We need a small tailless unmanned reconnaissance aircraft for coastguard and border customers who have no runway. It goes off a truck catapult and comes back into a net. We'd build 12 a year. It must burn the jet fuel or diesel that their trucks carry, stay up 12 hours, and work in rain.

Launch mass is capped at 170 kg. The catapult pulls 8 g and lets go at 35 m/s. It pushes on four 12 mm pins, and we can set their positions to suit you. In flight allow for 3.8 g and a never-exceed speed of 60 m/s. Span must stay under 6 m for the net. For transport it has to break down, with hand tools, into crates 2.4 m long and 2.1 m wide. The payloads exist already and run on 28 V, 215 W in all:
- signals receiver, 156 x 130 x 156 mm, 6.5 kg
- radar, 130 x 110 x 160 mm, 4.2 kg
- two relay radios, 230 x 120 x 160 mm, 4 kg each
- steered link aerial, 110 x 110 x 150 mm, 2.4 kg

On top of that it needs a day and night camera that can look all round, from 30 degrees below the horizon to straight down.

On money: I want the bare airframe, without engine, electronics and payloads, under 40,000 euros each, and tooling for the whole aircraft under 100,000. We have a normal light-aircraft workshop, with machining, welding, sheet metal, plastics, printing and some composites, and the usual outside suppliers for castings, forgings, extrusions, mouldings, gears and coatings. Tell me plainly where it falls short.

## Design

**Loads first.** 170 kg weighs 1.67 kN. That makes 6.3 kN of lift at 3.8 g and 13.3 kN on the catapult at 8 g. I keep metal parts under 0.6 of yield, about 300 MPa for 7075-T6.

## Getting off the catapult and into the crate

1. **Wing area: 3.1 m².** At 35 m/s the dynamic pressure is 750 Pa, so lift-off needs a lift coefficient of 1,668 / (750 x 3.1) = 0.72. With 2.5 m² it would be 0.89, too near the stall for a tailless wing. The span is 5.2 m. The outer wings sweep back 26° along the spar, which puts the elevons well behind the balance point.

2. **Pusher propeller.** A tractor would put an 840 mm disc in front of the nose receiver, and it would meet the net first. A bought heavy-fuel twin gives 14 kW at 5,500 rpm, or 24 N·m, and drives the propeller directly.

3. **Wings come off 700 mm from the centreline.** A joint on the centreline would leave halves about 3.1 m long. This one leaves wings of 2.13 m and a body 1.83 m wide over its joiners.

4. **Four launch hooks on the keels.** Their throats open aft, so the aircraft runs off the pins. Shared equally, each takes 3.3 kN.

## Carrying a swept wing through a body full of equipment

5. **Square joiner, 30 mm solid 7075.** Each wing has 24% of the area, so it lifts 1.5 kN at about 0.95 m along the spar. Its own weight relieves that to about 1.1 kN·m. Lift isn't evenly spread, so I use 1.24 kN·m, an estimate to be tested. The joiner sees 1,240,000 / 4,390 = 282 MPa. One M6 bolt from below holds each wing, and an 8 mm pin 133 mm behind the spar helps against twist.

6. **Two telescoped spar tubes.** A 36 mm tube runs to 1,225 mm, with a 30 mm tube bonded inside it from 240 mm to the elevon's outer hinge. A swept wing that bends loses lift at its tips, and the neutral point moves forward. The long overlap holds that down.

7. **One 6 mm main frame under the tank.** It carries about 1.6 kN·m between the keels. Round its middle hole that gives 1,600,000 / 9,780 = 164 MPa. The tank deck is tabbed onto its upper edge against buckling.

## Skins that twelve aircraft a year can pay for

8. **Formed PPSU, not carbon sandwich.** Carbon would be lighter. But there are 23 skin pieces, and at an assumed four hours of lay-up each that is 92 hours per aircraft, plus moulds. Formed sheet needs a one-sided plug and a router. PPSU stands fuel and about 180 °C for long; a shield mat guards the belly from the 200 °C exhaust. Body and wing skins are 2.5 mm and elevon skins 1 mm on foam. The sheet expands more than the aluminium keels, about 1 mm at their ends, so the belly lies on them in 2.8 mm of elastic adhesive.

## Moving the elevons with no linkage for the net to catch

9. **Linkage inside the wing.** I estimate 9 N·m per elevon at 60 m/s and 3.8 g, plus 2.4 for each further 10°: 15 N·m at 25°. Direct drive from an actuator rated at 8 N·m and 20 peak falls short of the 9. An 18 mm arm driving a 24 mm horn gives 10.7 N·m rated and 26.7 peak at neutral, and slightly more at both ends of travel. The rating covers the 9; the 15 is a short load, which the peak covers. If the actuator stalls at full travel, where its lever is 14.7 mm, the pushrod carries 1.36 kN. That bends the 12 mm shaft over its 20.5 mm overhang to 164 MPa; with 29 N·m of twist that makes 222 MPa, under 0.6 of 42CrMo4's 650.

10. **Balanced hinge.** The axis lies about a quarter of the elevon's chord behind its nose, which cuts the air's moment. Steel bars in the nose balance its mass. Spherical bearings at the ends and a fork between them keep it free as the wing bends.

## Cooling an engine buried in the tail

11. **Scoop, duct, shroud, fan.** Each cylinder gets its own scoop and duct. A fan on the generator's rim draws air through even while the aircraft stands on the catapult.

## Seeing past the fairings

12. **A 190 mm ball under the belly.** It pans without limit and tilts from 20° up to 120° down. Each 0.5 N·m gearmotor gives 0.5 x 80/24 = 1.67 N·m. Swinging a 1.5 kg ball up to 90°/s in 0.1 s takes under 0.1 N·m; the rest covers seals and imbalance.

## Balance and supply

13. **Tank near the balance point**, about 36 litres or 29 kg, so the balance moves little as it empties. Receiver and radar sit forward as useful ballast. With them alone the dry balance would lie 987 mm behind the nose, only 20 mm ahead of the neutral point at 60 m/s. So a fixed 4.3 kg steel block sits behind the nose frame, at 352 mm. It moves the balance forward by 4.3 x (987 - 352) / 120 = 23 mm, to 964 mm. At 3.8 g that asks 6,300 x 0.023 = 145 N·m more of the elevons, or 3° at an estimated 50 N·m per degree. Each then needs 9.7 N·m, only 9% under the 10.7 rated, on estimates. Measure the hinge moment; if it is higher, the actuator's arm must be shorter.

14. **500 W generator on 28 V.** Payloads take 215 W and the other boxes about 170 W, which leaves 115 W for the elevons. A battery starts the engine and backs up the bus. Each elevon has its own fuse. The power board lets the engine start only after receiver and radar have each drawn over 0.2 A, and holds that leave until the key is turned off, so a payload that fails in flight can't prevent a restart. Ballast that stands in for either box carries its plug with a 68-ohm resistor, which draws 0.37 A from the 25.2 V battery. Looms follow the keels to one keyed plug per wing, then run in nylon conduits clear of the foam.

## How each family is made

- Skins, fairings and lands: formed over plugs, then routed; shapes must release one way.
- Light ribs, webs and the tail frame: laser-cut phenolic laminate, flat.
- Keels, other frames and hinge plates: laser-cut 6061 or 7075, tabbed and bonded.
- Spars, spar sockets and joiners: sawn 7075 stock, drilled and anodised.
- Launch hooks: laser-cut stainless steel.
- Nose ballast: sawn stainless bar, drilled and tapped.
- Ducts, tips, hatches and ball shells: sintered nylon, with no tooling.
- Levers: milled. Shafts and the end sockets of the elevon tubes: turned. Turret gears: turned and hobbed.
- Turret deck and camera bracket: laser-cut and bent.
- Tank: rotationally moulded HDPE.
- Bought: engine, propeller, actuators, gearmotors, camera, bearings, and all electronics except the power board.

## Order of assembly and service

1. Bond main frame, keels, frames and decks in a jig; add corner blocks, spar sockets, joiners and hooks.
2. Screw ballast and receiver to the nose frame, then bed belly and shoulders on the frame.
3. Raise the turret from below; lower engine, tank and avionics from above.
4. Close and foam each wing before hanging its elevon. The actuator and linkage go in, and come out, through a hatch.
5. Fit the other payloads, fairings and the hump cover, then the propeller.
6. In the field: plug in each wing, slide it on, fit one bolt. The hump cover's 30 screws open the avionics, tank and engine bays.

## Check against the brief

- Span under 6 m: met, 5.2 m.
- Crates 2.4 x 2.1 m: met; wing 2.13 m long, body 1.90 x 1.83 m.
- Hand tools: met, one bolt and one plug per wing. Whether the plug's slack lead stows itself as the wing slides home is to be tested.
- 170 kg: met on estimate. Dry with payloads I budgeted 102 kg, but the parts come to about 120 with the nose ballast; with full fuel that is 149 kg. Weigh the first one.
- 3.8 g: to be tested. The joiner reaches 282 of its 300 MPa by calculation, on an estimated moment, and I haven't worked out the glued joints. Work out both, then proof-load it.
- 8 g and 12 mm pins: the 14 mm throats fit; strength to be tested with unequal pin loads. The push passes below the centre of mass, so the front hooks' 8 mm lips must also hold the nose down; calculate that first.
- Release at 35 m/s: to be tested, once the trimmed stall is worked out against the 0.72 needed.
- 60 m/s: to be tested. I estimate the balance at 964 mm behind the nose dry and the neutral point at 1,007 mm at that speed. That is 43 mm of margin between two estimates. Flutter still has to be analysed. **It must not fly without the receiver and radar or equal ballast.** The power board's start lock guards that, but it can't weigh what is plugged in. Before release, measure the first aircraft's balance and correct the nose ballast to it, within the 21 kg still free.
- 12 hours: to be tested. It allows 2.4 kg/h, or about 5.3 kW at an assumed 0.45 kg/kWh. I still have to work out the cruise drag; if it asks for more, the tank must grow.
- Payloads and 28 V: met, all five boxes placed, 215 W supplied.
- Camera: met for the line of sight. Straight ahead, the chin fairing blocks part of the lens above about 25° down, so at 30° it shows in the top of a wide picture.
- Truck fuel: met by the engine chosen.
- Net and rain: to be tested. I haven't sized a net load, and yaw damping with only a 64 mm blade under each elevon needs flight tests. The net load must be sized before release. Rain can enter at the shoulder panels' open slots, and the bare power board needs a coating, which isn't in the model yet.
- Cost: not costed, so neither 40,000 euros per airframe nor 100,000 for tooling is shown, nor the hours for 12 a year. Plugs, tank mould and parts need quotes. Formed skins, flat plates, sawn spars and printed ducts serve it; carbon's lower weight is what I gave up.

design.py (build123d, millimetres) builds the pieces and their assembly, and ends with product, the parts list, where each made piece names the folder of its shop programs. Its other words: bodies: what moves as one, the first standing still; joins: how the copies of a body hold; joints: a tree, each at 0 in the pose drawn; loops: pins that close a linkage; couples: gears, screws, belts and cables; cables: drawn only; order: each copy with the way it comes from, and how far; show: about six seconds of the product at work; bends: pressed aside as the other moves; yearly: how many are made in a year; spec: the ratings, loads, sizes and flows of such a product; drives: what moves each axis; tools: tool points with their payload; balances: it walks, flies, swims or balances. Part 1 of 4:

FILE: design.py
"""Tailless reconnaissance aircraft. x runs to the port tip, y aft from the nose, z up from the leading edges."""
import math
from bisect import bisect
from functools import cache

from build123d import *

# Loads: 170 kg at launch; 3.8 g in flight and 8 g on the launcher, at 0.6 of yield.
# Every screw without a lock nut goes in with thread locker; the anchor nuts lock themselves.
# The PPSU skins are plasma-treated before they are bonded or painted.
DATUM = 425.3  # the leading edges above the lower blade's tip
SKIN = 2.5
ELEVON_SKIN = 1  # on a foam core
PLATE = 4
BOND, SEAM, PLAY, PRESS, LEAD_IN = 0.15, 1, 0.2, 0.02, 0.4
COVER_BEAD = 0.8  # elastic adhesive between the hump cover and its nylon floors and ducts
BEAD = 2.8  # elastic adhesive between skin and aluminium, which heat moves 1 mm apart at a keel's ends
CLEAT, CLEAT_LEG, CLEAT_THICK = 22, 14, 1.2  # glass tape in the corners between frame and belly: its lap on the skin and on the frame

# Planform and aerofoil
ROOT_X, ROOT_Y, ROOT_CHORD = 700, 730, 460
TIP_X, TIP_Y, RAKE_X, TIP_JOINT = 2600, 1690, 2405, 2264
TAPER, RISE = 0.06, 0.115  # chord lost along the span; slope of the chord
FOIL_UP, FOIL_DOWN, FOIL_NOSE = 38, 20, 0.0015
BODY_UP, BODY_DOWN, BLEND_UP, BLEND_DOWN = 24, 27, 450, 600  # the body's own section, and the x from which it turns into the wing's
NOSE_R = 14  # where the leading edges meet
# x, trailing edge y and z, swell of the back, swell of the belly
BODY = [(0, 1720, -30, 45, 126), (140, 1714, -27, 58, 127), (275, 1665, -13, 66, 114), (410, 1510, 14, 44, 72), (550, 1340, 36, 18, 30),
        (ROOT_X, ROOT_Y + ROOT_CHORD, ROOT_CHORD * RISE, 0, 0)]
# y, height, half width
HUMP = [(0, 109, 170), (150, 137, 190), (300, 147, 228), (500, 148, 264), (700, 141, 281), (1000, 129, 284), (1300, 121, 278), (1550, 121, 250), (1750, 117, 205)]
ENGINE_BAY = [(0, 0), (500, 0), (900, 3), (1200, 32), (1450, 84), (1600, 104), (1750, 96)]  # y, depth
# y, half width, depth
CHIN = [(130, 40, 0), (200, 80, 38), (280, 102, 116), (360, 135, 178), (460, 148, 184), (560, 146, 126), (660, 142, 88), (760, 134, 80), (810, 121, 72), (850, 100, 36)]
CHIN_FLOOR, CHIN_EDGE = [(320, 284), (520, 271)], 5  # y and depth of its flat bottom; how softly the sides turn into it
POD = [(560, 40, 0), (640, 90, 31), (740, 108, 97), (860, 123, 135), (1000, 140, 150), (1140, 148, 148), (1260, 140, 119), (1372, 60, 0)]
POD_X, FLANGE = 432, 16
SCOOP_ROOF = [(900, 176), (1170, 143), (1440, 100)]  # y, z at the outer wall
SCOOP_WALL, SCOOP_END = 324, 1418
SCOOP_PLAN = [(160, 896), (352, 922), (352, 1452), (116, 1452), (116, 1150)]

# Covers and openings, in plan
COVER_X, COWL_X, TAIL_Y = 265, 374, 1800
COVER_NOSE, COVER_FRONT = (0, 32), (COVER_X, 322)
COVER_SIDE = [(COVER_X, 760), (COWL_X, 880)]
PANEL_RIM = [(COVER_X, 470), (478, 705), (668, 1005), (668, 1120), (COWL_X, 1400)]  # its rear edges
LAND_BONDED, LAND_FREE, SCREW_IN, CORNER, INSERT_HOLE = 14, 24, 13, 7, 6.1
LAND_RIM = [(14, 38), (110, 128), (110, 0), (ROOT_X, 0), (ROOT_X, 1490), (400, 1490), (320, 1598), (248, 1666), (200, 1684), (34, 1684), (34, 1000), (14, 1000)]
LAND_TAIL = [(COWL_X - LAND_FREE, 1470), (236, 1638)]  # where the land turns in under the cover's rear edge
COVER_SCREWS = [(50, 106), (125, 186), (195, 264), *((COVER_X - SCREW_IN, 360 + 135 * k) for k in range(4)), *((COWL_X - SCREW_IN, 885 + 144 * k) for k in range(5)),
                (305, 1565), (200, 1664), (70, 1664)]
COVER_HOLE, COUNTERSINK = 4.5, 8  # flush screws in floating nuts
PANEL_SCREW_COUNTS = (4, 4, 1, 2, 3, 1, 2)  # along each edge
CHIN_SCREW_Y, POD_SCREW_Y = (240, 425, 610, 795), (660, 880, 1100, 1310)
PANEL_SLOTS = [(304, 590, 60), (336, 664, 70), (384, 710, 80), (338, 756, 56), (364, 812, 44)]  # x, y, length
NOSE_SLOT = [(164, 194), (270, 308), (262, 340), (158, 232)]
CHIN_SLOT = (196, 60, 14)  # y, width, length
INLET = [(198, 888), (246, 856), (300, 904), (300, 1160), (198, 1160)]
COOLING_PORT = (214, 1330, 60, 116)  # x, y, width, length
MAST_AT, MAST = (-290, 338), [(0, 5, 23, 0), (9, 3, 15, 0)]  # height, half width, half length, y of its middle
SERVICE_AT, SERVICE_HOLE, VENT_AT, VENT_HOLE = (330, 520), 16.5, (225, 790), 8.2  # fuel coupling and vent to port, key switch and drain to starboard
CHARGE_AT = (225, 372)  # the battery's charging socket, to starboard
CHIN_OPENING = (480, 170, 270)  # y, width, length
SEAM_TAPE, TAPES = 48, {"Nose tape": (56, 104), "Rear tape": (1084, 1224)}  # inside the belly's centre seam

# Wing: s runs along the spar, n aft from it
SWEEP, SPAR_Y, SPAR_Z = 26, 828, 16
SPAR, SPAR_WALL, SPAR_CORNER, JOINER, JOINER_REACH, WING_BOLT = 36, 2.8, 3, 30, 220, 135
MAIN_SPAR_END, OUTER_SPAR, OUTER_WALL = 1225, (240, 1792), 1.8  # one tube bonded in the other, so that the swept wing washes out little under load
JOINER_NOSE, NOSE_TIP, NOSE_SPIGOT, BOLT_ACCESS = 12, 20, 8, 14
DOWEL_N, DOWEL_Z, DOWEL_D, DOWEL_BLOCK, DOWEL_DEPTH = 133, 21, 8, 20, 28
# The elevon's gap lies at three tenths of the wing's chord. Its hinge lies a quarter of its own chord behind its nose, which balances the air's load
HINGE_N, HINGE_Z, HINGE_TILT, ELEVON_TRAVEL = 92, 8, 6.7, 25
ELEVON_X, ELEVON_GAP, COVE_N, COVE_LIP = (1204, 2253), 10, 28, 2
ELEVON_NOSE, NOSE_Z, NOSE_RUN = 30, 22, 40  # its n, the height of its seam, and the length of its round
GAP_SEAL, SEAL_FILM = (20, 34), 0.5  # a film on each lip of the wing shuts the gap at full travel
WIPER, WIPER_LENGTH = 24, 570  # a sponge strip in the cove, on which the elevon's nose wipes, shuts it in between
BALANCE_D, BALANCE_N, BALANCE_LENGTH = 15, 44, 560  # two steel bars in the nose bring the elevon's centre of mass onto its hinge
TUBE_D, TUBE_WALL, TUBE_S = 28, 1.5, (620, 1786)
WING_RIBS, ELEVON_RIBS, BAY_WEB_N = (304, 860, 1170, 1480), (724, 1162, 1178, 1724), 134
HINGE_RIB_S, HINGE_RIB, HATCH_THREAD, ARM_WALL, ARM_EYE = 556, 8, 9, 3.5, 32
FORK_S, FORK, FORK_D, FORK_JAW, FORK_NECK, FORK_BUSH = WING_RIBS[2], 6, 43, 5, (-18, 2), (32, 10)  # the middle hinge bears across the chord and floats along it
NOTCH, NOTCH_N, ELEVON_SHIFT = 11, (52, 106), 21.5  # the skins' notch for the fork, above and below; the elevon comes off by so much aft, then up
VENT_S, VENT_N, VENT_D = (760, 1120, 1320, 1690), (130, 200), 5  # for the foam, under the elevons
SHAFT_D, SHAFT_FIT, SOCKET_SPIGOT, SOCKET_COLLAR, SOCKET_NOSE, CROSS_BOLT_IN, BOLT_HOLE = 12, 0.03, 30, 2, (17, 3), 16, 12
PIVOT_THREAD, PIVOT_SEAT = 10, 12
SWIVEL_D, SWIVEL_OUTER, SWIVEL_INNER, SWIVEL_FACE = 22, 7, 10, 15  # GE12 spherical plain bearings, so that the hinge stays free as the wing bends
HORN, ARM, HORN_HUB, HORN_TIP, HORN_CHEEK, HORN_PIN = 24, 18, 10, 6, 6, 4  # both are forked, and hold the rod ends in double shear
LINK, LINK_BALL, LINK_EYE, LINK_SCREW, BOLT_FIT = 52, 8, 16, 5, 0.02  # two M5 rod ends on a stud, on close-tolerance bolts
ACTUATOR, ACTUATOR_SCREWS, DRIVE_SHIFT = (70, 30, 158), (52, 100), 25  # the drive goes in through the hatch so far inboard, and slides onto the shaft
HATCH_COVER, HATCH_OPENING, HATCH_S, HATCH_N, HATCH_RIBS = ((310, 564), (10, 130)), ((328, 550), (20, 110)), (320, HINGE_RIB_S), (38, 120), (50, 72)
SPAR_PLUG, SPAR_PLUG_S, TIP_SCREWS, PLUG_THREAD = 26, (1752, 1842), (1812, 1832), 12
WING_SOCKET, PLUG_SLOT, PLUG_CUP, CUP_N, CUP_END, CUP_WALL = (922, 31), (44, 22), (44, 24), 76, 128, 2  # y, z on the body's root rib
ROOT_CONDUIT, ROOT_CONDUIT_N, NOSE_CONDUIT, NOSE_CONDUIT_AT, FOAM_HOLE, BOLT_RING = (16, 14), 66, (10, 8.5), (-32, -6), 18, 22
STUB_AT, STUB_WALL = (1778, 1478), 2
STUB = [(0, 19, 54, 0), (38, 16, 44, -12), (64, 9, 18, -20)]  # depth, half width, half length, y of its middle
TIP_WINDOW = [(2284, 1616), (2440, 1674), (2462, 1716), (2284, 1692)]
TIP_WALL, WINDOW_THICK = 2.2, 1
TIP_AERIAL, TIP_LIGHT = (2378, 1682, 24), (2486, 1716, 24)

# Frame of the centre body
KEEL_X, MID_RIB_X, TAB = COVER_X, 630, 40
MAIN_FRAME_Y, MAIN_FRAME_Z, MAIN_FRAME_END, MAIN_FRAME_TABS, HEAVY_PLATE = 852, (-110, 24), (-10, 18), (-90, 90), 6
NOSE_FRAME_Y, TANK_FRAME_Y, FIREWALL_Y, TAIL_FRAME_Y = 330, 680, 1252, 1644
FRAME_TABS = {NOSE_FRAME_Y: [(5, 20)], TANK_FRAME_Y: [(60, TAB), (-70, TAB)], FIREWALL_Y: [(40, TAB), (-60, TAB)]}  # z, height
CORNER_BLOCK, BLOCK_HIGH, BLOCK_KEEL_SCREWS, BLOCK_FRAME_SCREWS = 16, 40, 28, 11
# the frame's y and thickness, 1 if the block is behind it, the block's z
CORNERS = [(NOSE_FRAME_Y, PLATE, 1, 5), (TANK_FRAME_Y, PLATE, 1, -66), (MAIN_FRAME_Y, HEAVY_PLATE, -1, -90), (FIREWALL_Y, PLATE, -1, -66), (FIREWALL_Y, PLATE, -1, 40)]
DECK, CHIN_DECK_Z, CHIN_DECK_Y, CHIN_TABS = 4, -44, (345, 674), (480, 600)
TURRET_DECK, TURRET_FLANGE, TURRET_TABS = 232, 28, 150  # width, depth of its flanges, pitch of its tabs
POD_TRAY_Z, POD_TRAY_Y, POD_TABS = 24, (858, 1118), (960, 1090)
TRAY_Z, TANK_DECK_Z, RAIL, RAIL_WALL, RAIL_LENGTH, RAIL_PITCH = 50, -7, 20, 4, 300, 88
KEEL_HOLES = [(420, 5, 60), (530, 20, 80), (765, 10, 110), (975, 72, 56), (775, -92, 44), (1170, -30, 110)]  # y, z, diameter
LOOM_X, LOOM_Z, FUEL_PASS, MID_RIB_LOOM = 246, (68, -15), (170, -50), (890, 20)
GROMMET_HOLE, RIB_LOOM_HOLE, LOOM_HOLE = 20, 26, 34
GROMMET_SPOTS = [FUEL_PASS, (-LOOM_X, LOOM_Z[1]), (LOOM_X, LOOM_Z[1])]
LUGS, LUG_THICK, LUG_PITCH, LUG_SLOT = [(930, -124), (1400, -55)], 6, 50, 96  # every throat lies clear below the belly
LUG_BOLTS = [(y + k * LUG_PITCH, z) for y, z in LUGS for k in (-1, 0, 1)]
TANK = [(706, 118, 208), (1000, 118, 208), (1226, 75, 165)]  # y, z of its shoulder, z of its top
TANK_HALF, TANK_TOP_HALF, TANK_WALL, TANK_CORNER, VENT_Y, STRAPS = 232, 95, 4, 24, 860, (765, 978)
WAIST_Y, WAIST_HALF, WAIST = 920, 62, 26  # two moulded-in baffles against slosh; the level sender stands between them
OUTLET_AT, FILL_AT = (0, 1160), (140, 738)  # both in the tank's floor
CHOCK, CHOCK_X = (30, 24, 70), 195
BALLAST, BALLAST_Z, BALLAST_SCREWS = (230, 40, 60), -5, (208, 40)  # behind the nose frame, between chin deck and avionics tray
BOARD, BOARD_AT, BOARD_HOLES, BOARD_LIFT = (170, 90, 1.6), (0, 600), (158, 78), 8
BOARD_ROWS = {33: ["key switch", "engine", "starboard wing", "starboard pod", "port pod", "port wing", "turret", "rectifier"],
              -33: ["nose payload", "computer", "autopilot", "radio", None, None, "chin payload", "battery"]}
BOARD_PITCH = 18
TERMINALS = {name: ((k - 3.5) * BOARD_PITCH, y) for y, row in BOARD_ROWS.items() for k, name in enumerate(row) if name}

# Engine, propeller and turret
HUB_Z, PROP_Y, PROP_HUB, PROP_R, PROP_LEAN, PROP_PITCH = -28, 1810, 44, 420, 20, 560
BLADE = [(30, 50, 34), (75, 54, 24), (130, 72, 14), (200, 80, 10), (280, 72, 8), (350, 56, 6), (400, 36, 4), (PROP_R, 16, 2)]  # radius, chord, thickness
HUB_D, HUB_CIRCLE, HUB_PILOT, CRUSH = 86, 60, 20, 6
ISOLATOR, ISOLATOR_GRID, MOUNT_NUT = (48, 16, 24), (224, 186), 10.5  # diameter, height and spigot of each half of a mount
ENGINE_PLATE, ENGINE_SPACER, ENGINE_GRID = 6, 35, 110
CYLINDER_Y, CYLINDER_STAGGER, GENERATOR_Y, FAN_D, FAN_HOLE = 1390, 10, 1592, 180, 170
MUFFLER_AT, MUFFLER_Y, EXHAUST_Y, TAIL_PIPE, EXHAUST_HOLE = (60, -84), (1335, 1555), 1530, 103, 64
SHIELD_HALF, SHIELD_Y, SHIELD_HOLE = 130, (1262, 1636), 44
SHROUD_X, SHROUD_TOP, SHROUD_MOUTH, DUCT_SEAL = 131, 52, (110, 132), (8, 10)  # the seal's width and height
DUCT, DUCT_WALL, DUCT_FLANGE = [(68, 1316), (150, 1316), (176, 1266), (250, 1266), (250, 1396), (198, 1464), (68, 1464)], 2, 7
INTAKE_BLEED = (104, 26)  # z and diameter of a hole in each duct, which gives the throttle cold air
INTAKE_Z, THROTTLE_Z, THROTTLE_SCREWS = 56, 34, 56
BALL_Y, BALL_Z, BALL_R, BALL_WALL, BALL_GAP, BALL_SEAM, TILT_RANGE = 976, -191, 95, 3, 6, 1, (-20, 120)
TURRET_ISOLATOR, TURRET_EAR, SLOT, SLOT_SEAL, SHELL_DOWEL_Z = (20, 6, 10), 24, 26, (21, 1.5), -61
GEAR_TEETH, PINION_TEETH, BACKLASH = 80, 24, 0.1  # module 1
CENTRES = (GEAR_TEETH + PINION_TEETH) / 2
YOKE_IN, YOKE_OUT, YOKE_TOP, YOKE_THICK, YOKE_SCREWS, TILT_GEAR_SCREWS = 58, 68, 80, 20, 32, (20, 32)
PAN_PLATE_Z, PAN_PLATE, PAN_BOLT_CIRCLE, HOUSING_CIRCLE, MOTOR_SCREWS, RING_POST_Y, RING_POST = 128, 4, 224, 48, 28, 54, 32
SHELF_Z, BRACKET_HALF, BRACKET, SHELL_SCREWS, CAMERA_SCREWS, BEARING_SLEEVE = -28, 44, 3, 56, (40, 50), 20

SIN, COS = math.sin(math.radians(SWEEP)), math.cos(math.radians(SWEEP))
WING = Plane((ROOT_X, SPAR_Y, SPAR_Z), (COS, SIN, 0), (0, 0, 1))
LAND_DEPTH = 2 * SKIN + BOND
ENGINE_PLATE_Y = FIREWALL_Y + PLATE / 2 + ISOLATOR[1]
ENGINE_Y = ENGINE_PLATE_Y + ENGINE_PLATE + ENGINE_SPACER
HUB_Y = PROP_Y - PROP_HUB / 2
TURRET_DECK_Z = BALL_Z + PAN_PLATE_Z + PAN_PLATE + TURRET_ISOLATOR[1] + PLATE / 2
DUCT_Z = HUB_Z + SHROUD_TOP + DUCT_SEAL[1]
BLOCK_X = KEEL_X - (PLATE + CORNER_BLOCK) / 2
BLOCKS = [(y + way * (thick + CORNER_BLOCK) / 2, z) for y, thick, way, z in CORNERS]
KEEL_SCREWS = [(y, z + way * BLOCK_KEEL_SCREWS / 2) for y, z in BLOCKS for way in (-1, 1)]
COVE_WEB_N = COVE_N - COVE_LIP - PLATE / 2
TIP_ARM_S = OUTER_SPAR[1] + HINGE_RIB / 2 + 0.05
SWIVEL_S = (HINGE_RIB_S, TIP_ARM_S)
HORN_THICK = 2 * HORN_CHEEK + LINK_BALL
LINK_S = HINGE_RIB_S - HINGE_RIB / 2 - 6.5 - HORN_THICK / 2
ACTUATOR_S = LINK_S - HORN_THICK / 2 - 1.5
SHAFT_S, CROSS_BOLT_S = (ACTUATOR_S + 2, TUBE_S[0] + SOCKET_SPIGOT), TUBE_S[0] + CROSS_BOLT_IN
ACTUATOR_MIDDLE = (ACTUATOR[0] - ACTUATOR[1]) / 2  # behind its output
ACTUATOR_HOLES = [(ACTUATOR_MIDDLE + x, z - ACTUATOR[2] / 2) for x, z in [(a * ACTUATOR_SCREWS[0] / 2, b * ACTUATOR_SCREWS[1] / 2) for a in (-1, 1) for b in (-1, 1)]]
CRADLE_S = [ACTUATOR_S + z for _, z in ACTUATOR_HOLES[:2]]
TIP_RIB_X = TIP_JOINT - (SEAM + PLATE) / 2
TIP_RIB_S = (TIP_RIB_X - ROOT_X + NOSE_CONDUIT_AT[0] * SIN) / COS  # where the conduit ends in it
ON, UNDER = (Align.CENTER, Align.CENTER, Align.MIN), (Align.CENTER, Align.CENTER, Align.MAX)


# ---------------------------------------------------------------- the outer surface
def curve(table, column=1):
    """A spline through one column of a table."""
    xs, ys = [r[0] for r in table], [r[column] for r in table]
    h, bend = [b - a for a, b in zip(xs, xs[1:])], [0.0] * len(xs)
    for _ in range(40):
        for i in range(1, len(xs) - 1):
            turn = (ys[i + 1] - ys[i]) / h[i] - (ys[i] - ys[i - 1]) / h[i - 1]
            bend[i] = (6 * turn - h[i - 1] * bend[i - 1] - h[i] * bend[i + 1]) / (2 * (h[i - 1] + h[i]))

    def at(x):
        i = min(max(bisect(xs, x) - 1, 0), len(h) - 1)
        b = (x - xs[i]) / h[i]
        return (1 - b) * ys[i] + b * ys[i + 1] + (((1 - b) ** 3 + b - 1) * bend[i] + (b ** 3 - b) * bend[i + 1]) * h[i] ** 2 / 6
    return at


tail_y, tail_z, back_swell, belly_swell = (curve(BODY, k) for k in (1, 2, 3, 4))
hump_height, hump_width, bay_depth, scoop_roof = curve(HUMP), curve(HUMP, 2), curve(ENGINE_BAY), curve(SCOOP_ROOF)


def foil(u):
    """NACA four-digit thickness along the chord, 1 at most, with a slight chine at the nose."""
    e = math.sqrt(FOIL_NOSE)
    root = math.sqrt(u + FOIL_NOSE) - e if u > 0 else u / (2 * e)
    return (2.969 * root / (math.sqrt(1 + FOIL_NOSE) - e) - 1.26 * u - 3.516 * u ** 2 + 2.843 * u ** 3 - 1.036 * u ** 4) / 0.925


def bell(r, fullness):
    return max(1 - abs(r) ** fullness, 0) ** 2.2


class Surface:
    """A face of the aircraft as a height over the plan, counted outward: side 1 is the top, -1 the underside.
    chord gives leading edge, trailing edge and its height at x; for a fairing it is the reach in x. Top and underside part at z = parting."""

    def __init__(self, side, height, chord=None, skin=SKIN, parting=0):
        self.side, self.height, self.chord, self.skin, self.parting = side, height, chord, skin, parting

    def slope(self, x, y):
        h = self.height(x, y)
        return h, (self.height(x + 0.01, y) - h) / 0.01, (self.height(x, y + 0.01) - h) / 0.01

    def z(self, x, y, depth=0.0):
        """Where the face that lies so deep under this one is met."""
        a, b = x, y
        for _ in range(20):
            (h, p, q), was = self.slope(a, b), (a, b)
            n = math.hypot(1, p, q)
            a, b = x - depth * p / n, y - depth * q / n
            if math.dist((a, b), was) < 0.002:
                break
        return self.side * (h + p * (a - was[0]) + q * (b - was[1]) - depth / n)

    def seat(self, x, y, depth=0.0):
        """A plane on the face, or so deep under it, that looks outward."""
        h, p, q = self.slope(abs(x), y)
        normal = Vector(-p if x >= 0 else p, -q, self.side).normalized()
        return Plane(Vector(x, y, self.side * h) - normal * depth, Vector(0, 1, 0).cross(normal), normal)

    def run(self, x, depth, count=34):
        """Points of the section at x, from the parting at the leading edge to the trailing edge."""
        front, rear, _ = self.chord(x)
        start, behind, e = front, front + 40, math.sqrt(FOIL_NOSE)
        for _ in range(18 if depth else 0):
            y = (start + behind) / 2
            start, behind = (y, behind) if self.side * (self.z(x, y, depth) - self.parting) < 0 else (start, y)
        marks = [t + 0.18 * t * t * math.sin(math.pi * t) for t in (k / count for k in range(count + 1))]
        spots = [(e + t * (math.sqrt(1 + FOIL_NOSE) - e)) ** 2 - FOIL_NOSE for t in marks]
        return [Vector(x, y, self.z(x, y, depth)) for y in (start + (rear - start) * u for u in spots)]


def body_chord(x):
    r = math.hypot(x, NOSE_R)
    return r * ROOT_Y / math.hypot(ROOT_X, NOSE_R), tail_y(r), tail_z(r)


def wing_chord(x):
    front, chord = ROOT_Y + (x - ROOT_X) * (TIP_Y - ROOT_Y) / (TIP_X - ROOT_X), ROOT_CHORD - TAPER * (x - ROOT_X)
    return front, front + chord, RISE * chord


def blended(x, start, own, wing):
    return own + (wing - own) * (max(x - start, 0) / (ROOT_X - start)) ** 2


def body_surface(side):
    def height(x, y):
        front, rear, lift = body_chord(x)
        u, r = (y - front) / (rear - front), math.hypot(x, NOSE_R)
        behind = y - front - 100 * max(1 - r / 200, 0) ** 2 * math.tanh(6 * u) ** 2  # the nose ridge fades into the back
        v = behind / (behind + rear - y)
        swell = 5.3 * max(v, 0) ** 1.1 * max(1 - v, 0) ** 1.35
        if side > 0:
            hump = hump_height(y) * bell(x / hump_width(y), 2.8) * (1 - math.exp(-behind / 130))
            return u * lift + SKIN + blended(x, BLEND_UP, BODY_UP, FOIL_UP) * (rear - front) / ROOT_CHORD * foil(v) + back_swell(r) * swell + hump
        bay = bay_depth(y) * bell(x / (hump_width(y) + 50), 3.5) * math.tanh(behind / 300) ** 2
        return -u * lift + SKIN + blended(x, BLEND_DOWN, BODY_DOWN, FOIL_DOWN) * foil(v) + belly_swell(r) * swell + bay
    return Surface(side, height, body_chord)


def wing_surface(side):
    def height(x, y):
        front, rear, _ = wing_chord(x)
        return side * RISE * (y - front) + SKIN + (FOIL_UP if side > 0 else FOIL_DOWN) * (rear - front) / ROOT_CHORD * foil((y - front) / (rear - front))
    return Surface(side, height, wing_chord)


def elevon_chord(x):
    return SPAR_Y + ((x - ROOT_X) * SIN + ELEVON_NOSE) / COS, *wing_chord(x)[1:]


def elevon_surface(wing):
    """The wing's face, rounded off to a nose of its own."""
    def height(x, y):
        d, e = (y - elevon_chord(x)[0]) * COS / NOSE_RUN, 0.5
        full = (math.sqrt(1 - max(1 - d, 0) ** 3 + e * e) - e if d > 0 else 1.5 * d / e) / (math.sqrt(1 + e * e) - e)
        return wing.side * NOSE_Z + ELEVON_SKIN + (wing.height(x, y) - SKIN - wing.side * NOSE_Z) * full
    return Surface(wing.side, height, elevon_chord, ELEVON_SKIN, NOSE_Z)


BACK, BELLY, WING_TOP, WING_BOTTOM = body_surface(1), body_surface(-1), wing_surface(1), wing_surface(-1)
ELEVON_TOP, ELEVON_BOTTOM = elevon_surface(WING_TOP), elevon_surface(WING_BOTTOM)
BODY_STATIONS, WING_STATIONS = (-60, -50, *range(-40, 40, 5), *range(40, 340, 10), *range(340, ROOT_X + 61, 20)), range(ROOT_X - 80, TIP_X, 440)


def blister(rows, middle, fullness):
    """How far a belly fairing stands out from the belly."""
    width, depth, first, last = curve(rows), curve(rows, 2), rows[0][0], rows[-1][0]

    def height(x, y):
        fade = math.tanh((max(y - first, 0) / 24) ** 2) * math.tanh((max(last - y, 0) / 24) ** 2)
        return depth(y) * fade * bell((x - middle) / width(y), fullness)
    return height


chin_swell, pod_swell, chin_floor = blister(CHIN, 0, 3.2), blister(POD, POD_X, 3), curve(CHIN_FLOOR)


def chin_height(x, y):
    """The chin's outer face: it runs out flush into the belly, and its bottom is flat."""
    height = BELLY.height(x, y) + chin_swell(x, y)
    return height - CHIN_EDGE * math.log1p(math.exp((height - chin_floor(y)) / CHIN_EDGE))


def pod_height(x, y):
    """A pod's inner face; its rim lies on the belly."""
    return BELLY.height(x, y) + 1.5 * BOND + pod_swell(x, y)


def scoop_height(x, y):
    room = 4 * math.log1p(math.exp((scoop_roof(y) - SKIN - 0.13 * (x - SCOOP_WALL + 12) - BACK.height(x, y)) / 4))
    return BACK.height(x, y) + 1.5 * BOND + room * (1 - math.tanh((x - SCOOP_WALL) / 8)) * (1 - math.tanh((y - SCOOP_END) / 11)) / 4


def closer_at_ends(first, last, count):
    return [first + (last - first) * (k / count - 0.11 * math.sin(2 * math.pi * k / count)) for k in range(count + 1)]


CHIN_FACE, POD_FACE, SCOOP_FACE = Surface(-1, chin_height, (-172, 172)), Surface(-1, pod_height, (POD_X - 172, POD_X + 172)), Surface(1, scoop_height, (104, 364))
CHIN_STATIONS, POD_STATIONS = range(CHIN[0][0] - 15, CHIN[-1][0] + 16, 5), closer_at_ends(POD[0][0] - 14, POD[-1][0] + 14, 52)
SCOOP_STATIONS = [*range(850, 1340, 30), 1348, 1360, 1369, *range(1376, 1476, 4)]


def spline(points):
    return Edge.make_spline(points, parameters=list(range(len(points))))


def joined(*runs):
    """A closed section: a spline through each run of points, and straight lines between the runs."""
    edges = []
    for run, following in zip(runs, [*runs[1:], runs[0]]):
        edges += [spline(run)] if len(run) > 1 else []
        edges.append(Edge.make_line(run[-1], following[0]))
    return Wire(edges)


def layer(face, stations, depth=0.0):
    """One sheet that follows a face of the body or wing, lofted through its sections."""
    foot = lambda x: [] if depth else [[Vector(x, face.chord(x)[0], face.parting)]]
    return Solid.make_loft([joined(face.run(x, depth), face.run(x, depth + face.skin)[::-1], *foot(x)) for x in stations])


@cache
def body_layer(face, depth=0.0):
    """The port half of a sheet of the centre body."""
    return layer(face, BODY_STATIONS, depth).split(Plane.YZ, Keep.TOP).split(Plane.YZ.offset(ROOT_X), Keep.BOTTOM)


def across(face, y, depth, beyond=0):
    """Points of a fairing's section at y."""
    return [Vector(x, y, face.z(x, y, depth)) for x in range(face.chord[0] - beyond, face.chord[1] + beyond + 1, 4)]


def shell_over(face, stations, depth=0.0):
    """One sheet of a fairing, whose inner face lies so deep under the face given."""
    return Solid.make_loft([joined(across(face, y, depth - SKIN), across(face, y, depth)[::-1]) for y in stations])


def patch(face, xs, first, last, depth, thick):
    """A sheet that lies so deep inside a skin of the body, from y = first to last."""
    run = lambda y, down: [Vector(x, y, face.z(x, y, down)) for x in xs]
    return Solid.make_loft([joined(run(y, depth), run(y, depth + thick)[::-1]) for y in (first + (last - first) * k / 12 for k in range(13))])


def rim(rows, middle, grow=0.0):
    """The plan of a belly fairing with its flange."""
    width, first, last = curve(rows), rows[0][0] - 8, rows[-1][0] + 8
    sides = [[Vector(middle + way * (width(y) + FLANGE), y) for y in (first + (last - first) * k / 16 for k in range(17))][::way] for way in (1, -1)]
    plan = Face(joined(*sides))
    plan = plan.fillet_2d(24, plan.vertices())
    return Face(plan.outer_wire().offset_2d(grow)) if grow else plan


# ---------------------------------------------------------------- places and plans
def wing_at(s, n, z=0.0):
    return WING.from_local_coords((s, n, z))


def wing_plan(s, n):
    return tuple(wing_at(s, n))[:2]


def on_line(x, n):
    """The point at x of the line that runs n behind the spar."""
    return wing_plan((x - ROOT_X + n * SIN) / COS, n)


def level(x=0.0, y=0.0, z=0.0, up=1):
    return Plane((x, y, z), (1, 0, 0), (0, 0, up))


def lengthwise(x, y=0.0, z=0.0):
    return Plane((x, y, z), (0, 1, 0), (1, 0, 0))


def crosswise(y, x=0.0, z=0.0, aft=False):
    return Plane((x, y, z), (1, 0, 0), (0, 1 if aft else -1, 0))


def rib_plane(s, n=0.0, z=0.0):
    return Plane(wing_at(s, n, z), WING.y_dir, WING.x_dir)


def hinge_plane(s, ahead=0.0, above=0.0):
    """Square to the elevon's hinge, x aft along the chord."""
    chord = WING.y_dir * math.cos(math.radians(HINGE_TILT)) + WING.z_dir * math.sin(math.radians(HINGE_TILT))
    return Plane(wing_at(s, HINGE_N, HINGE_Z) - chord * ahead + WING.x_dir.cross(chord) * above, chord, WING.x_dir)


def on_wing(s, n=0.0, z=0.0, up=1):
    return Plane(wing_at(s, n, z), WING.x_dir, (0, 0, up))


def turned_over(plane):
    return Plane(plane.origin, plane.x_dir, -plane.z_dir)


def moved(plane, x=0.0, y=0.0, z=0.0, turn=0.0):
    return Plane(plane.location * Pos(x, y, z) * Rot(0, 0, turn))


def grid(width, length):
    return [(a * width / 2, b * length / 2) for a in (-1, 1) for b in (-1, 1)]


def corners(xs, ys):
    return [(xs[0], ys[0]), (xs[1], ys[0]), (xs[1], ys[1]), (xs[0], ys[1])]


def ring(diameter, count, start=0):
    return [(diameter / 2 * math.cos(a), diameter / 2 * math.sin(a)) for a in (math.radians(start + 360 * k / count) for k in range(count))]


def both_sides(points):
    return [*points, *((-x, y) for x, y in points[::-1] if x)]


def shifted(points, by):
    """A counter-clockwise polygon, grown by so much."""
    out = []
    for a, b, c in zip([points[-1], *points], points, [*points[1:], points[0]]):
        u, v = (Vector(b) - Vector(a)).normalized(), (Vector(c) - Vector(b)).normalized()
        out.append((b[0] + by * (u.Y + v.Y) / (1 + u.dot(v)), b[1] - by * (u.X + v.X) / (1 + u.dot(v))))
    return out


def outline(points, grow=0.0, corner=CORNER):
    face = Face(Wire.make_polygon(shifted(points, grow)))
    return face.fillet_2d(corner, face.vertices()) if corner else face


def trim(*plans, mode=Mode.SUBTRACT):
    """Cuts the piece straight down along plans."""
    add([Solid.extrude(Pos(0, 0, -400) * plan, (0, 0, 800)) for plan in plans], mode=mode, clean=False)


def pierce(seats, diameter, reach=16):
    with Locations(*seats):
        Cylinder(diameter / 2, reach, mode=Mode.SUBTRACT)


def countersink(seats):
    """Holes for flush M4 screws."""
    flank = [Vector(r, 0, r - COUNTERSINK / 2) for r in (COVER_HOLE / 2, COUNTERSINK / 2, COUNTERSINK / 2 + 1)]
    section = Face(joined(flank, [Vector(0, 0, 1)], [Vector(0, 0, -8)], [Vector(COVER_HOLE / 2, 0, -8)]))
    add([seat.location * Solid.revolve(section, 360, Axis.Z) for seat in seats], mode=Mode.SUBTRACT)


def steps(*lengths, ease=0.5):
    """The (radius, z) outline of a stepped shaft from (diameter, length) pairs, with its outer corners chamfered."""
    points, z = [], 0
    for k, (d, length) in enumerate(lengths):
        before, after = lengths[k - 1][0] if k else 0, lengths[k + 1][0] if k + 1 < len(lengths) else 0
        points += [(d / 2 - ease, z), (d / 2, z + ease)] if d > before else [(d / 2, z)]
        z += length
        points += [(d / 2, z - ease), (d / 2 - ease, z)] if d > after else [(d / 2, z)]
    return points


def bore(diameter, length, ease=0.3):
    return [(diameter / 2 + ease, 0), (diameter / 2, ease), (diameter / 2, length - ease), (diameter / 2 + ease, length)]


def spun(outside, inside=None):
    """The half section of a round piece, to revolve about Z."""
    inside = inside or [(0, outside[0][1]), (0, outside[-1][1])]
    return Face(Wire.make_polygon([(r, 0, z) for r, z in [*outside, *inside[::-1]]]))


def bored(diameter, length):
    """What a hole with a lead-in at each end takes away."""
    return Solid.revolve(spun(bore(diameter, length, LEAD_IN)), 360, Axis.Z)


def handed(make, about=Plane.YZ):
    with BuildPart() as other:
        add(make().mirror(about))
    return other.part


COVER = both_sides([COVER_NOSE, COVER_FRONT, *COVER_SIDE, (COWL_X, TAIL_Y)])
PANEL = [*PANEL_RIM, *COVER_SIDE[::-1]]
OPENING = both_sides([COVER_NOSE, COVER_FRONT, *PANEL_RIM, (COWL_X, TAIL_Y)])
PANEL_ROW = shifted(PANEL, -SCREW_IN)
PANEL_SCREWS = [(a[0] + (b[0] - a[0]) * k / n, a[1] + (b[1] - a[1]) * k / n) for a, b, n in zip(PANEL_ROW, [*PANEL_ROW[1:], PANEL_ROW[0]], PANEL_SCREW_COUNTS) for k in range(n)]
CHIN_SCREWS = [(curve(CHIN)(y) + FLANGE / 2 - 2, y) for y in CHIN_SCREW_Y]
POD_SCREWS = [(POD_X + way * (curve(POD)(y) + FLANGE / 2), y) for y in POD_SCREW_Y for way in (-1, 1)]
HATCH_SPOTS = [wing_plan(s, n) for s in HATCH_S for n in HATCH_N]  # two in anchor nuts, two in the hinge rib
VENTS = [wing_plan(s, n) for s in VENT_S for n in VENT_N]
CROSS_BOLT = Plane(hinge_plane(CROSS_BOLT_S, 0, -TUBE_D / 2).origin, hinge_plane(0).x_dir, -hinge_plane(0).y_dir)
STUB_SEAT = ELEVON_BOTTOM.seat(*STUB_AT)
SKIN_NUTS = HATCH_SPOTS[:2]


def seats(face, spots, depth=0.0):
    return [face.seat(x, y, depth) for x, y in spots]


# ---------------------------------------------------------------- skins of the centre body
@cache
def make_port_shoulder():
    with BuildPart() as shoulder:
        add(body_layer(BACK))
        split(bisect_by=lengthwise(BOND))
        trim(outline(OPENING, SEAM / 2))
    return shoulder.part


def make_starboard_shoulder():
    with BuildPart() as shoulder:
        add(make_port_shoulder().mirror(Plane.YZ))
        pierce([BACK.seat(*MAST_AT)], 6)
    return shoulder.part


def make_hump_cover():
    x, y, width, length = COOLING_PORT
    tail = [Vector(k, body_chord(k)[1] - SEAM) for k in range(-40, COWL_X + 20, 10)]  # clear of the belly's trailing edge
    with BuildSketch() as port:
        with Locations((x, y)):
            RectangleRounded(width, length, 12)
    with BuildPart() as cover:
        add(body_layer(BACK))
        trim(outline(COVER, -SEAM / 2), mode=Mode.INTERSECT)
        trim(port.face(), outline(INLET, corner=14), Face(joined(tail, [Vector(tail[-1].X, TAIL_Y)], [Vector(tail[0].X, TAIL_Y)])))
        countersink(seats(BACK, COVER_SCREWS))
        mirror(about=Plane.YZ)
    return cover.part


@cache
def make_port_panel():
    with BuildSketch() as slots:
        for x, y, length in PANEL_SLOTS:
            with Locations((x, y)):
                SlotOverall(length, 16, rotation=90)
    with BuildPart() as panel:
        add(body_layer(BACK))
        trim(outline(PANEL, -SEAM / 2), mode=Mode.INTERSECT)
        trim(*slots.faces())
        pierce(seats(BACK, PANEL_SCREWS), 4.5)
    return panel.part


def make_starboard_panel():
    return handed(make_port_panel)


@cache
def make_port_land():
    """The doubler under the seams and the cover's rear edge, on which hump cover and shoulder panel are screwed"""
    bay = both_sides([(0, shifted(COVER, -LAND_FREE)[0][1]), *shifted(COVER, -LAND_FREE)[1:4], *LAND_TAIL])
    with BuildPart() as land:
        add(body_layer(BACK, SKIN + BOND))
        trim(outline(OPENING, LAND_BONDED) & outline(LAND_RIM, corner=0), mode=Mode.INTERSECT)
        trim(outline(bay), outline(PANEL, -LAND_FREE, 12))
        pierce(seats(BACK, COVER_SCREWS + PANEL_SCREWS), INSERT_HOLE, 20)
    return land.part


def make_starboard_land():
    return handed(make_port_land)


@cache
def make_port_inlet_floor():
    """Shuts the scoop off from the tank bay, so that all its air goes to the engine"""
    with BuildPart() as floor:
        add(body_layer(BACK, SKIN + COVER_BEAD))
        trim(outline(INLET, LAND_BONDED, 20), mode=Mode.INTERSECT)
    return floor.part


def make_starboard_inlet_floor():
    return handed(make_port_inlet_floor)


@cache
def make_port_duct():
    """Bonded under the cover, it leads the scoop's air on to the shroud of a cylinder"""
    xs, first, last = range(40, 280, 8), DUCT[2][1] - 20, DUCT[-1][1] + 20
    run = lambda y, depth: [Vector(x, y, BACK.z(x, y, depth)) for x in xs]
    above = lambda depth: Solid.make_loft([joined(run(y, depth), [Vector(xs[-1], y, 300)], [Vector(xs[0], y, 300)]) for y in range(first, last + 20, 20)])
    with BuildPart() as flange:
        add(above(SKIN + COVER_BEAD + DUCT_WALL))
        trim(outline(DUCT, DUCT_FLANGE, 10 + DUCT_FLANGE), mode=Mode.INTERSECT)
    with BuildPart() as duct:
        extrude(Pos(0, 0, DUCT_Z) * outline(DUCT, corner=10), amount=200)
        add(flange.part)
        add(above(SKIN + COVER_BEAD), mode=Mode.SUBTRACT)
        extrude(Pos(0, 0, DUCT_Z + DUCT_WALL) * outline(DUCT, -DUCT_WALL, 10 - DUCT_WALL), amount=200, mode=Mode.SUBTRACT)
        with BuildSketch(level(SHROUD_X, CYLINDER_Y, DUCT_Z)):
            RectangleRounded(*SHROUD_MOUTH, 4)
        extrude(amount=DUCT_WALL, mode=Mode.SUBTRACT)
        pierce([lengthwise(DUCT[0][0], CYLINDER_Y, INTAKE_BLEED[0])], INTAKE_BLEED[1])
    return duct.part


def make_starboard_duct():
    return handed(make_port_duct)


def cover_bead(plan, outer, inner):
    """A closed bead under the hump cover, between two outlines of a plan."""
    xs, ys = zip(*plan)
    with BuildPart() as bead:
        add(patch(BACK, range(min(xs) - 24, max(xs) + 32, 8), min(ys) - 24, max(ys) + 24, SKIN, COVER_BEAD))
        trim(outline(plan, *outer), mode=Mode.INTERSECT)
        trim(outline(plan, *inner))
    return bead.part


@cache
def floor_bead():
    return cover_bead(INLET, (LAND_BONDED, 20), (0, 14))


@cache
def duct_bead():
    return cover_bead(DUCT, (DUCT_FLANGE, 10 + DUCT_FLANGE), (0, 10))


EARS = ring(PAN_BOLT_CIRCLE, 4, 45)
BOLT_SEAT = BELLY.seat(*wing_plan(-WING_BOLT, 0))


@cache
def make_port_belly():  # in two halves to fit the router
    with BuildSketch() as openings:  # all
        with Locations((0, BALL_Y)):
            Circle(BALL_R + BALL_GAP)
            for turn in (-45, 45):  # the turret's ears pass here, and a driver reaches their screws
                SlotCenterToCenter(PAN_BOLT_CIRCLE, TURRET_EAR + 6, rotation=turn)
        with Locations((POD_X, sum(POD_TRAY_Y) / 2)):
            RectangleRounded(150, 290, 20)
        with Locations((MUFFLER_AT[0], EXHAUST_Y)):
            Circle(EXHAUST_HOLE / 2)
        with Locations(*((KEEL_X + (PLATE + LUG_THICK) / 2, y) for y, _ in LUGS)):
            SlotOverall(LUG_SLOT, 12, rotation=90)
    with BuildPart() as belly:
        add(body_layer(BELLY))
        split(bisect_by=lengthwise(BOND))
        trim(outline(NOSE_SLOT), rim(CHIN, 0, SEAM), *openings.faces())
        pierce(seats(BELLY, POD_SCREWS), INSERT_HOLE)
        pierce([BELLY.seat(*SERVICE_AT)], SERVICE_HOLE)
        pierce([BELLY.seat(*VENT_AT)], VENT_HOLE)
        pierce([BOLT_SEAT], BOLT_ACCESS)
    return belly.part


def make_starboard_belly():
    with BuildPart() as belly:
        add(make_port_belly().mirror(Plane.YZ))
        pierce([BELLY.seat(-CHARGE_AT[0], CHARGE_AT[1])], SERVICE_HOLE)
    return belly.part


def make_chin_fairing():
    y, width, length = CHIN_SLOT
    with BuildSketch() as slot:
        with Locations((0, y)):
            SlotOverall(width, length)
    with BuildPart() as chin:
        add(shell_over(CHIN_FACE, CHIN_STATIONS, SKIN))
        trim(rim(CHIN, 0), mode=Mode.INTERSECT)
        trim(slot.face())
        countersink(seats(BELLY, both_sides(CHIN_SCREWS)))
    return chin.part


def make_chin_land():
    """Bonded inside both halves of the belly, it splices them and holds the chin flush"""
    y, width, length = CHIN_OPENING
    with BuildSketch() as opening:
        with Locations((0, y)):
            RectangleRounded(width, length, 20)
    with BuildPart() as land:
        add(body_layer(BELLY, SKIN + BOND))
        trim(rim(CHIN, 0, LAND_BONDED), mode=Mode.INTERSECT)
        trim(opening.face())
        pierce(seats(BELLY, CHIN_SCREWS), INSERT_HOLE, 20)
        mirror(about=Plane.YZ)
    return land.part


@cache
def make_port_pod():
    with BuildPart() as pod:
        add(shell_over(POD_FACE, POD_STATIONS))
        trim(rim(POD, POD_X), mode=Mode.INTERSECT)
        pierce(seats(BELLY, POD_SCREWS), 4.5)
    return pod.part


def make_starboard_pod():
    return handed(make_port_pod)


@cache
def make_port_scoop():
    with BuildPart() as scoop:
        add(shell_over(SCOOP_FACE, SCOOP_STATIONS))
        trim(outline(SCOOP_PLAN), mode=Mode.INTERSECT)
    return scoop.part


def make_starboard_scoop():
    return handed(make_port_scoop)


# ---------------------------------------------------------------- skins of the wings
def wing_skin(face):
    root, cut, tip = ROOT_X + SEAM / 2, ELEVON_X[0] - ELEVON_GAP, TIP_JOINT - SEAM / 2
    with BuildPart() as skin:
        add(layer(face, WING_STATIONS))
        split(bisect_by=lengthwise(root))
        split(bisect_by=lengthwise(tip), keep=Keep.BOTTOM)
        trim(outline([on_line(cut, COVE_N), on_line(TIP_X, COVE_N), (TIP_X, 2200), (cut, 2200)]))
    return skin.part


@cache
def make_port_upper_wing():
    return wing_skin(WING_TOP)


@cache
def make_port_lower_wing():
    with BuildPart() as skin:
        add(wing_skin(WING_BOTTOM))
        trim(outline([wing_plan(s, n) for s, n in corners(*HATCH_OPENING)], corner=6))
        pierce(seats(WING_BOTTOM, HATCH_SPOTS), INSERT_HOLE)
        pierce([WING_BOTTOM.seat(*wing_plan(WING_BOLT, 0))], BOLT_ACCESS)
    return skin.part


def make_starboard_upper_wing():
    return handed(make_port_upper_wing)


def make_starboard_lower_wing():
    return handed(make_port_lower_wing)


def elevon_skin(face, notch):
    inner, outer = ELEVON_X
    with BuildPart() as skin:
        add(layer(face, WING_STATIONS))
        split(bisect_by=lengthwise(inner))
        split(bisect_by=lengthwise(outer), keep=Keep.BOTTOM)
        trim(outline([wing_plan(s, n) for s, n in corners((FORK_S - NOTCH / 2, FORK_S + NOTCH / 2), (0, notch))], corner=5.2))
    return skin.part


@cache
def make_port_upper_elevon():
    return elevon_skin(ELEVON_TOP, NOTCH_N[0])


@cache
def make_port_lower_elevon():
    with BuildPart() as skin:
        add(elevon_skin(ELEVON_BOTTOM, NOTCH_N[1]))
        pierce(seats(ELEVON_BOTTOM, VENTS), VENT_D)
        pierce([CROSS_BOLT], BOLT_HOLE, 24)
    return skin.part


def make_starboard_upper_elevon():
    return handed(make_port_upper_elevon)


def make_starboard_lower_elevon():
    return handed(make_port_lower_elevon)


def tip_body(spans, first=0.0, last=1.0, wall=0.0):
    """The raked tip in the wing's axes: its sections fan out from the joint (span 0) to the edge (span 1)."""
    (front, rear, _), sections = wing_chord(TIP_JOINT), []
    for t in spans:
        nose = Vector(TIP_JOINT, front) * (1 - t) + Vector(TIP_X, TIP_Y) * t
        tail = Vector(TIP_JOINT, rear) * (1 - t) + Vector(RAKE_X, wing_chord(RAKE_X)[1]) * t
        full = (rear - front) / ROOT_CHORD * (0.04 + 0.96 * (1 - t ** 2.5) ** 0.8)
        spots = [first + (last - first) * (0.08 * k / 16 + 0.92 * (k / 16) ** 2) for k in range(17)]
        line = [(u, nose + (tail - nose) * u) for u in spots]
        runs = [[WING.to_local_coords(Vector(p.X, p.Y, RISE * (p.Y - wing_chord(p.X)[0]) + side * (thick * full * foil(u) + SKIN * (1 - 0.4 * t) - wall))) for u, p in line]
                for side, thick in ((1, FOIL_UP), (-1, FOIL_DOWN))]
        sections.append(joined(runs[0], runs[1][::-1]))
    return Solid.make_loft(sections)


@cache
def tip_outside():
    return tip_body([k / 12 for k in range(13)])


def in_wing(plane):
    return Plane(WING.location.inverse() * plane.location)


def window_plan(grow):
    return outline([tuple(WING.to_local_coords(Vector(x, y)))[:2] for x, y in TIP_WINDOW], grow, 5)


TIP_SCREW_Z = -SPAR_PLUG / 2 - 3.5


def tip_arm_outline(grow=0.0):
    """From the spar's plug to the outer hinge."""
    half, eye = SPAR_PLUG / 2 + BOND + ARM_WALL + grow, ARM_EYE / 2 + grow
    with BuildSketch() as arm:
        Polygon((-half, -half), (half, -half), (HINGE_N, HINGE_Z - eye), (HINGE_N, HINGE_Z + eye), (half, half), (-half, half), align=None)
        fillet(arm.vertices().group_by(Axis.X)[0], 4 + grow)
        with Locations((HINGE_N, HINGE_Z)):
            Circle(eye)
    return arm.face()

@cache
def make_port_tip():
    """A fairing on the spar's plug; it slides over the outer hinge and carries none of its load."""
    aerial, light, arm_face = in_wing(level(*TIP_AERIAL)), in_wing(level(*TIP_LIGHT)), TIP_ARM_S + HINGE_RIB / 2 + 0.5
    with BuildPart() as room:
        add(tip_body([0.015 + 0.075 * k for k in range(13)], 0.03, 0.92, TIP_WALL))
        with Locations(lengthwise(arm_face - 1)):
            Box(SPAR_PLUG + 7, 120, SPAR_PLUG_S[1] + 5 - arm_face, align=ON, mode=Mode.SUBTRACT)
        with Locations(aerial):
            Box(48, 24, 30, align=UNDER, mode=Mode.SUBTRACT)
        with Locations(light.offset(-4)):
            Cylinder(13, 24, align=ON, mode=Mode.SUBTRACT)
    with BuildPart() as recess:
        extrude(window_plan(PLAY), amount=50)
        add(tip_outside().moved(Pos(0, 0, -WINDOW_THICK - 0.1)), mode=Mode.SUBTRACT)
    with BuildPart() as tip:
        add(tip_outside())
        add(room.part, mode=Mode.SUBTRACT)
        add(recess.part, mode=Mode.SUBTRACT)
        extrude(lengthwise(arm_face).location * tip_arm_outline(0.5), amount=120, dir=(-1, 0, 0), mode=Mode.SUBTRACT)
        with Locations(lengthwise(SPAR_PLUG_S[1] + 0.5)):
            Box(SPAR_PLUG + 2 * PLAY, SPAR_PLUG + 2 * PLAY, 60, align=UNDER, mode=Mode.SUBTRACT)
        with Locations(*(level(s, 0, TIP_SCREW_Z, -1) for s in TIP_SCREWS)):
            Cylinder(2.25, 10, mode=Mode.SUBTRACT)
            Cylinder(4.5, 20, align=ON, mode=Mode.SUBTRACT)
        with Locations(aerial):
            Box(52, 28, 40, align=ON, mode=Mode.SUBTRACT)
        with Locations(light):
            Cylinder(10.5, 20, align=ON, mode=Mode.SUBTRACT)
            Cylinder(4.1, 6, align=UNDER, mode=Mode.SUBTRACT)
        with Locations(lengthwise(TIP_RIB_S, *NOSE_CONDUIT_AT)):
            Cylinder(6, 36, mode=Mode.SUBTRACT)
    return tip.part


def make_starboard_tip():
    return handed(make_port_tip, Plane.XZ)


@cache
def make_port_tip_window():
    with BuildPart() as window:
        extrude(window_plan(0), amount=50)
        add(tip_outside(), mode=Mode.INTERSECT)
        add(tip_outside().moved(Pos(0, 0, -WINDOW_THICK)), mode=Mode.SUBTRACT)
    return window.part


def make_starboard_tip_window():
    return handed(make_port_tip_window, Plane.XZ)


@cache
def make_port_hatch():
    run = lambda s, ns, depth: [Vector(s, n, WING_BOTTOM.z(*wing_plan(s, n), depth) - SPAR_Z) for n in ns]
    (first, last), (front, rear) = HATCH_COVER
    across = range(front - 6, rear + 15, 15)
    with BuildPart() as hatch:
        loft([Face(joined(run(s, across, -2), run(s, across, -BOND)[::-1])) for s in (first - 5, last + 5)])
        trim(outline(corners(*HATCH_COVER), corner=10), mode=Mode.INTERSECT)
        for n in HATCH_RIBS:
            loft([Face(joined(run(s, (n - 1.5, n + 1.5), -1), run(s, (n + 1.5, n - 1.5), 7))) for s in (HATCH_OPENING[0][0] + 2, HATCH_OPENING[0][1] - 2)])
        pierce([in_wing(seat) for seat in seats(WING_BOTTOM, HATCH_SPOTS)], 4.5)
    return hatch.part


def make_starboard_hatch():
    return handed(make_port_hatch, Plane.XZ)


def blade(rows, wall=0.0):
    """A tapered blade along y, from (height, half width, half length, y) rows; with wall, the room inside it."""
    with BuildPart() as part:
        for k, (z, width, length, y) in enumerate(rows):
            with BuildSketch(level(0, y, z + wall * ((k == 0) - (k == len(rows) - 1)))):
                Ellipse(width - wall, length - 2 * wall)
        loft(ruled=True)
    return part.part


def make_stub():
    """The blade under each elevon, beside the middle hinge."""
    with BuildPart() as stub:
        add(blade(STUB))
        add(blade(STUB, STUB_WALL), mode=Mode.SUBTRACT)
        pierce([(0, way * STUB[0][2] / 2) for way in (-1, 1)], 10, 3 * STUB_WALL)  # lets the powder out
    return stub.part


# ---------------------------------------------------------------- frames, ribs and decks
def edge_height(plane, t, face, depth, thick):
    """How far an upright plate reaches at t, if it keeps so deep inside a skin."""
    spots = [plane.from_local_coords((t, 0, way * thick / 2)) for way in (-1, 1)]
    return face.side * min(face.side * face.z(abs(p.X), p.Y, depth) for p in spots) - plane.origin.Z


def web(plane, first, last, top=BACK, bottom=BELLY, under=None, thick=PLATE, glue=BOND):
    """The outline of an upright plate between the skins; it ends where they come within 9 mm."""
    def heights(t):
        spots = [plane.from_local_coords((t, 0, way * thick / 2)) for way in (-1, 1)]
        if not all(top.chord(abs(p.X))[0] + 2.4 * top.skin < p.Y < top.chord(abs(p.X))[1] for p in spots):
            return 0, 0
        return edge_height(plane, t, top, (under or top.skin) + BOND, thick), edge_height(plane, t, bottom, bottom.skin + glue, thick)

    while (h := heights(first))[0] - h[1] < 9:
        first += 1
    while (h := heights(last))[0] - h[1] < 9:
        last -= 1
    rows = [(t, *heights(t)) for t in closer_at_ends(first, last, 40)]
    return Face(joined([Vector(t, high) for t, high, _ in rows], [Vector(t, low) for t, _, low in rows[::-1]]))


def holes(*rows):
    for x, y, diameter in rows:
        with Locations((x, y)):
            Circle(diameter / 2, mode=Mode.SUBTRACT)


def slots(*rows):
    for x, y, width, height in rows:
        with Locations((x, y)):
            Rectangle(width + 2 * BOND, height + 2 * BOND, mode=Mode.SUBTRACT)


def spar_hole(x, y, size=SPAR, oblique=0):
    """oblique: the thickness of a plate that stands fore and aft."""
    width = (size + oblique * SIN) / COS if oblique else size
    with Locations((x, y)):
        RectangleRounded(width + 2 * BOND, size + 2 * BOND, 2, mode=Mode.SUBTRACT)


def plate(sketch, thick=PLATE):
    with BuildPart() as part:
        extrude(sketch.sketch, amount=thick / 2, both=True, dir=(0, 0, 1))
    return part.part


def main_frame_slot(low, high):
    return MAIN_FRAME_Y, (low + high) / 2, HEAVY_PLATE, high - low


def block_screws(y):
    """Where a frame is screwed to the corner blocks on the port keel."""
    return [(BLOCK_X, z + way * BLOCK_FRAME_SCREWS / 2) for at_y, _, _, z in CORNERS if at_y == y for way in (-1, 1)]


def make_corner_block():
    with BuildPart() as block:
        Box(CORNER_BLOCK, CORNER_BLOCK, BLOCK_HIGH)
        pierce([lengthwise(0, 0, way * BLOCK_KEEL_SCREWS / 2) for way in (-1, 1)] + [crosswise(0, 0, way * BLOCK_FRAME_SCREWS / 2) for way in (-1, 1)], 5, 20)
    return block.part


def make_main_frame():
    """Carries the wings' bending across the body, from mid rib to mid rib through the keels."""
    (low, high), (bottom, top) = MAIN_FRAME_Z, MAIN_FRAME_END
    shoulder, end = MID_RIB_X - HEAVY_PLATE / 2 - BOND, MID_RIB_X + HEAVY_PLATE / 2
    with BuildSketch() as frame:
        Polygon(*both_sides([(KEEL_X + 25, low), (shoulder, bottom), (end, bottom), (end, top), (shoulder, top), (shoulder, high), (KEEL_X - 8, high),
                             (TANK_HALF + 4, TANK_DECK_Z)]), align=None)
        fillet(frame.vertices().filter_by(lambda v: abs(v.X) < KEEL_X), 6)
        with Locations(*((x, TANK_DECK_Z) for x in MAIN_FRAME_TABS)):
            Rectangle(TAB, 2 * DECK - 1)  # into the tank deck, which keeps this edge from buckling
        holes((0, -58, 44), *((way * x, z, d) for way in (-1, 1) for x, z, d in ((140, -58, 44), (350, -34, 50), (450, -20, 36))))
        holes(*((x, z, 5.5) for x, z in both_sides(block_screws(MAIN_FRAME_Y))))
    return plate(frame, HEAVY_PLATE)


KEEL_DEPTH, FRAME_DEPTH = LAND_DEPTH + BEAD, LAND_DEPTH + 0.45  # of their upper edges


def make_keel():
    with BuildSketch() as keel:
        add(web(lengthwise(KEEL_X), 300, TAIL_FRAME_Y - PLATE, under=KEEL_DEPTH - BOND, glue=BEAD))
        spar_hole(on_line(KEEL_X, 0)[1], SPAR_Z, oblique=PLATE)
        holes(*KEEL_HOLES, *((y, z, 6.6) for y, z in LUG_BOLTS), *((y, z, 5.5) for y, z in KEEL_SCREWS))
        slots(main_frame_slot(*MAIN_FRAME_Z), *((y, z, PLATE, height) for y, tabs in FRAME_TABS.items() for z, height in tabs))
        slots(*((y, CHIN_DECK_Z, TAB, DECK) for y in CHIN_TABS), *((y, POD_TRAY_Z, TAB, DECK) for y in POD_TABS))
        slots(*((BALL_Y + way * TURRET_TABS / 2, TURRET_DECK_Z, TAB, PLATE) for way in (-1, 1)))
    return plate(keel)


def make_mid_rib():
    with BuildSketch() as rib:
        add(web(lengthwise(MID_RIB_X), 660, 1200, under=LAND_DEPTH, thick=HEAVY_PLATE, glue=BEAD))
        spar_hole(on_line(MID_RIB_X, 0)[1], SPAR_Z, oblique=HEAVY_PLATE)
        holes((*MID_RIB_LOOM, RIB_LOOM_HOLE), (738, 12, 20), (1025, 36, 36))
        slots(main_frame_slot(*MAIN_FRAME_END), *((y, POD_TRAY_Z, TAB, DECK) for y in POD_TABS))
    return plate(rib, HEAVY_PLATE)


BODY_RIB_X, WING_RIB_X = ROOT_X - PLATE / 2, ROOT_X + PLATE / 2 + 0.1


def root_rib(x, top, bottom):
    with BuildSketch() as rib:
        add(web(lengthwise(x), ROOT_Y, ROOT_Y + ROOT_CHORD, top, bottom))
        spar_hole(on_line(x, 0)[1], SPAR_Z, oblique=PLATE)
        holes((780, 15, FOAM_HOLE), (on_line(x, DOWEL_N)[1], SPAR_Z + DOWEL_Z, 12), (1040, 42, FOAM_HOLE))  # the wing's inner core is poured through the outer two
        if x < ROOT_X:
            holes((*WING_SOCKET, 12.5))
        else:
            with Locations((WING_SOCKET[0] - (PLUG_SLOT[0] - PLUG_SLOT[1]) / 2, WING_SOCKET[1])):
                SlotOverall(*PLUG_SLOT, mode=Mode.SUBTRACT)  # passes over the plug as the wing slides home along its spar
    return plate(rib)


def make_body_root_rib():
    return root_rib(BODY_RIB_X, BACK, BELLY)


def make_wing_root_rib():
    return root_rib(WING_RIB_X, WING_TOP, WING_BOTTOM)
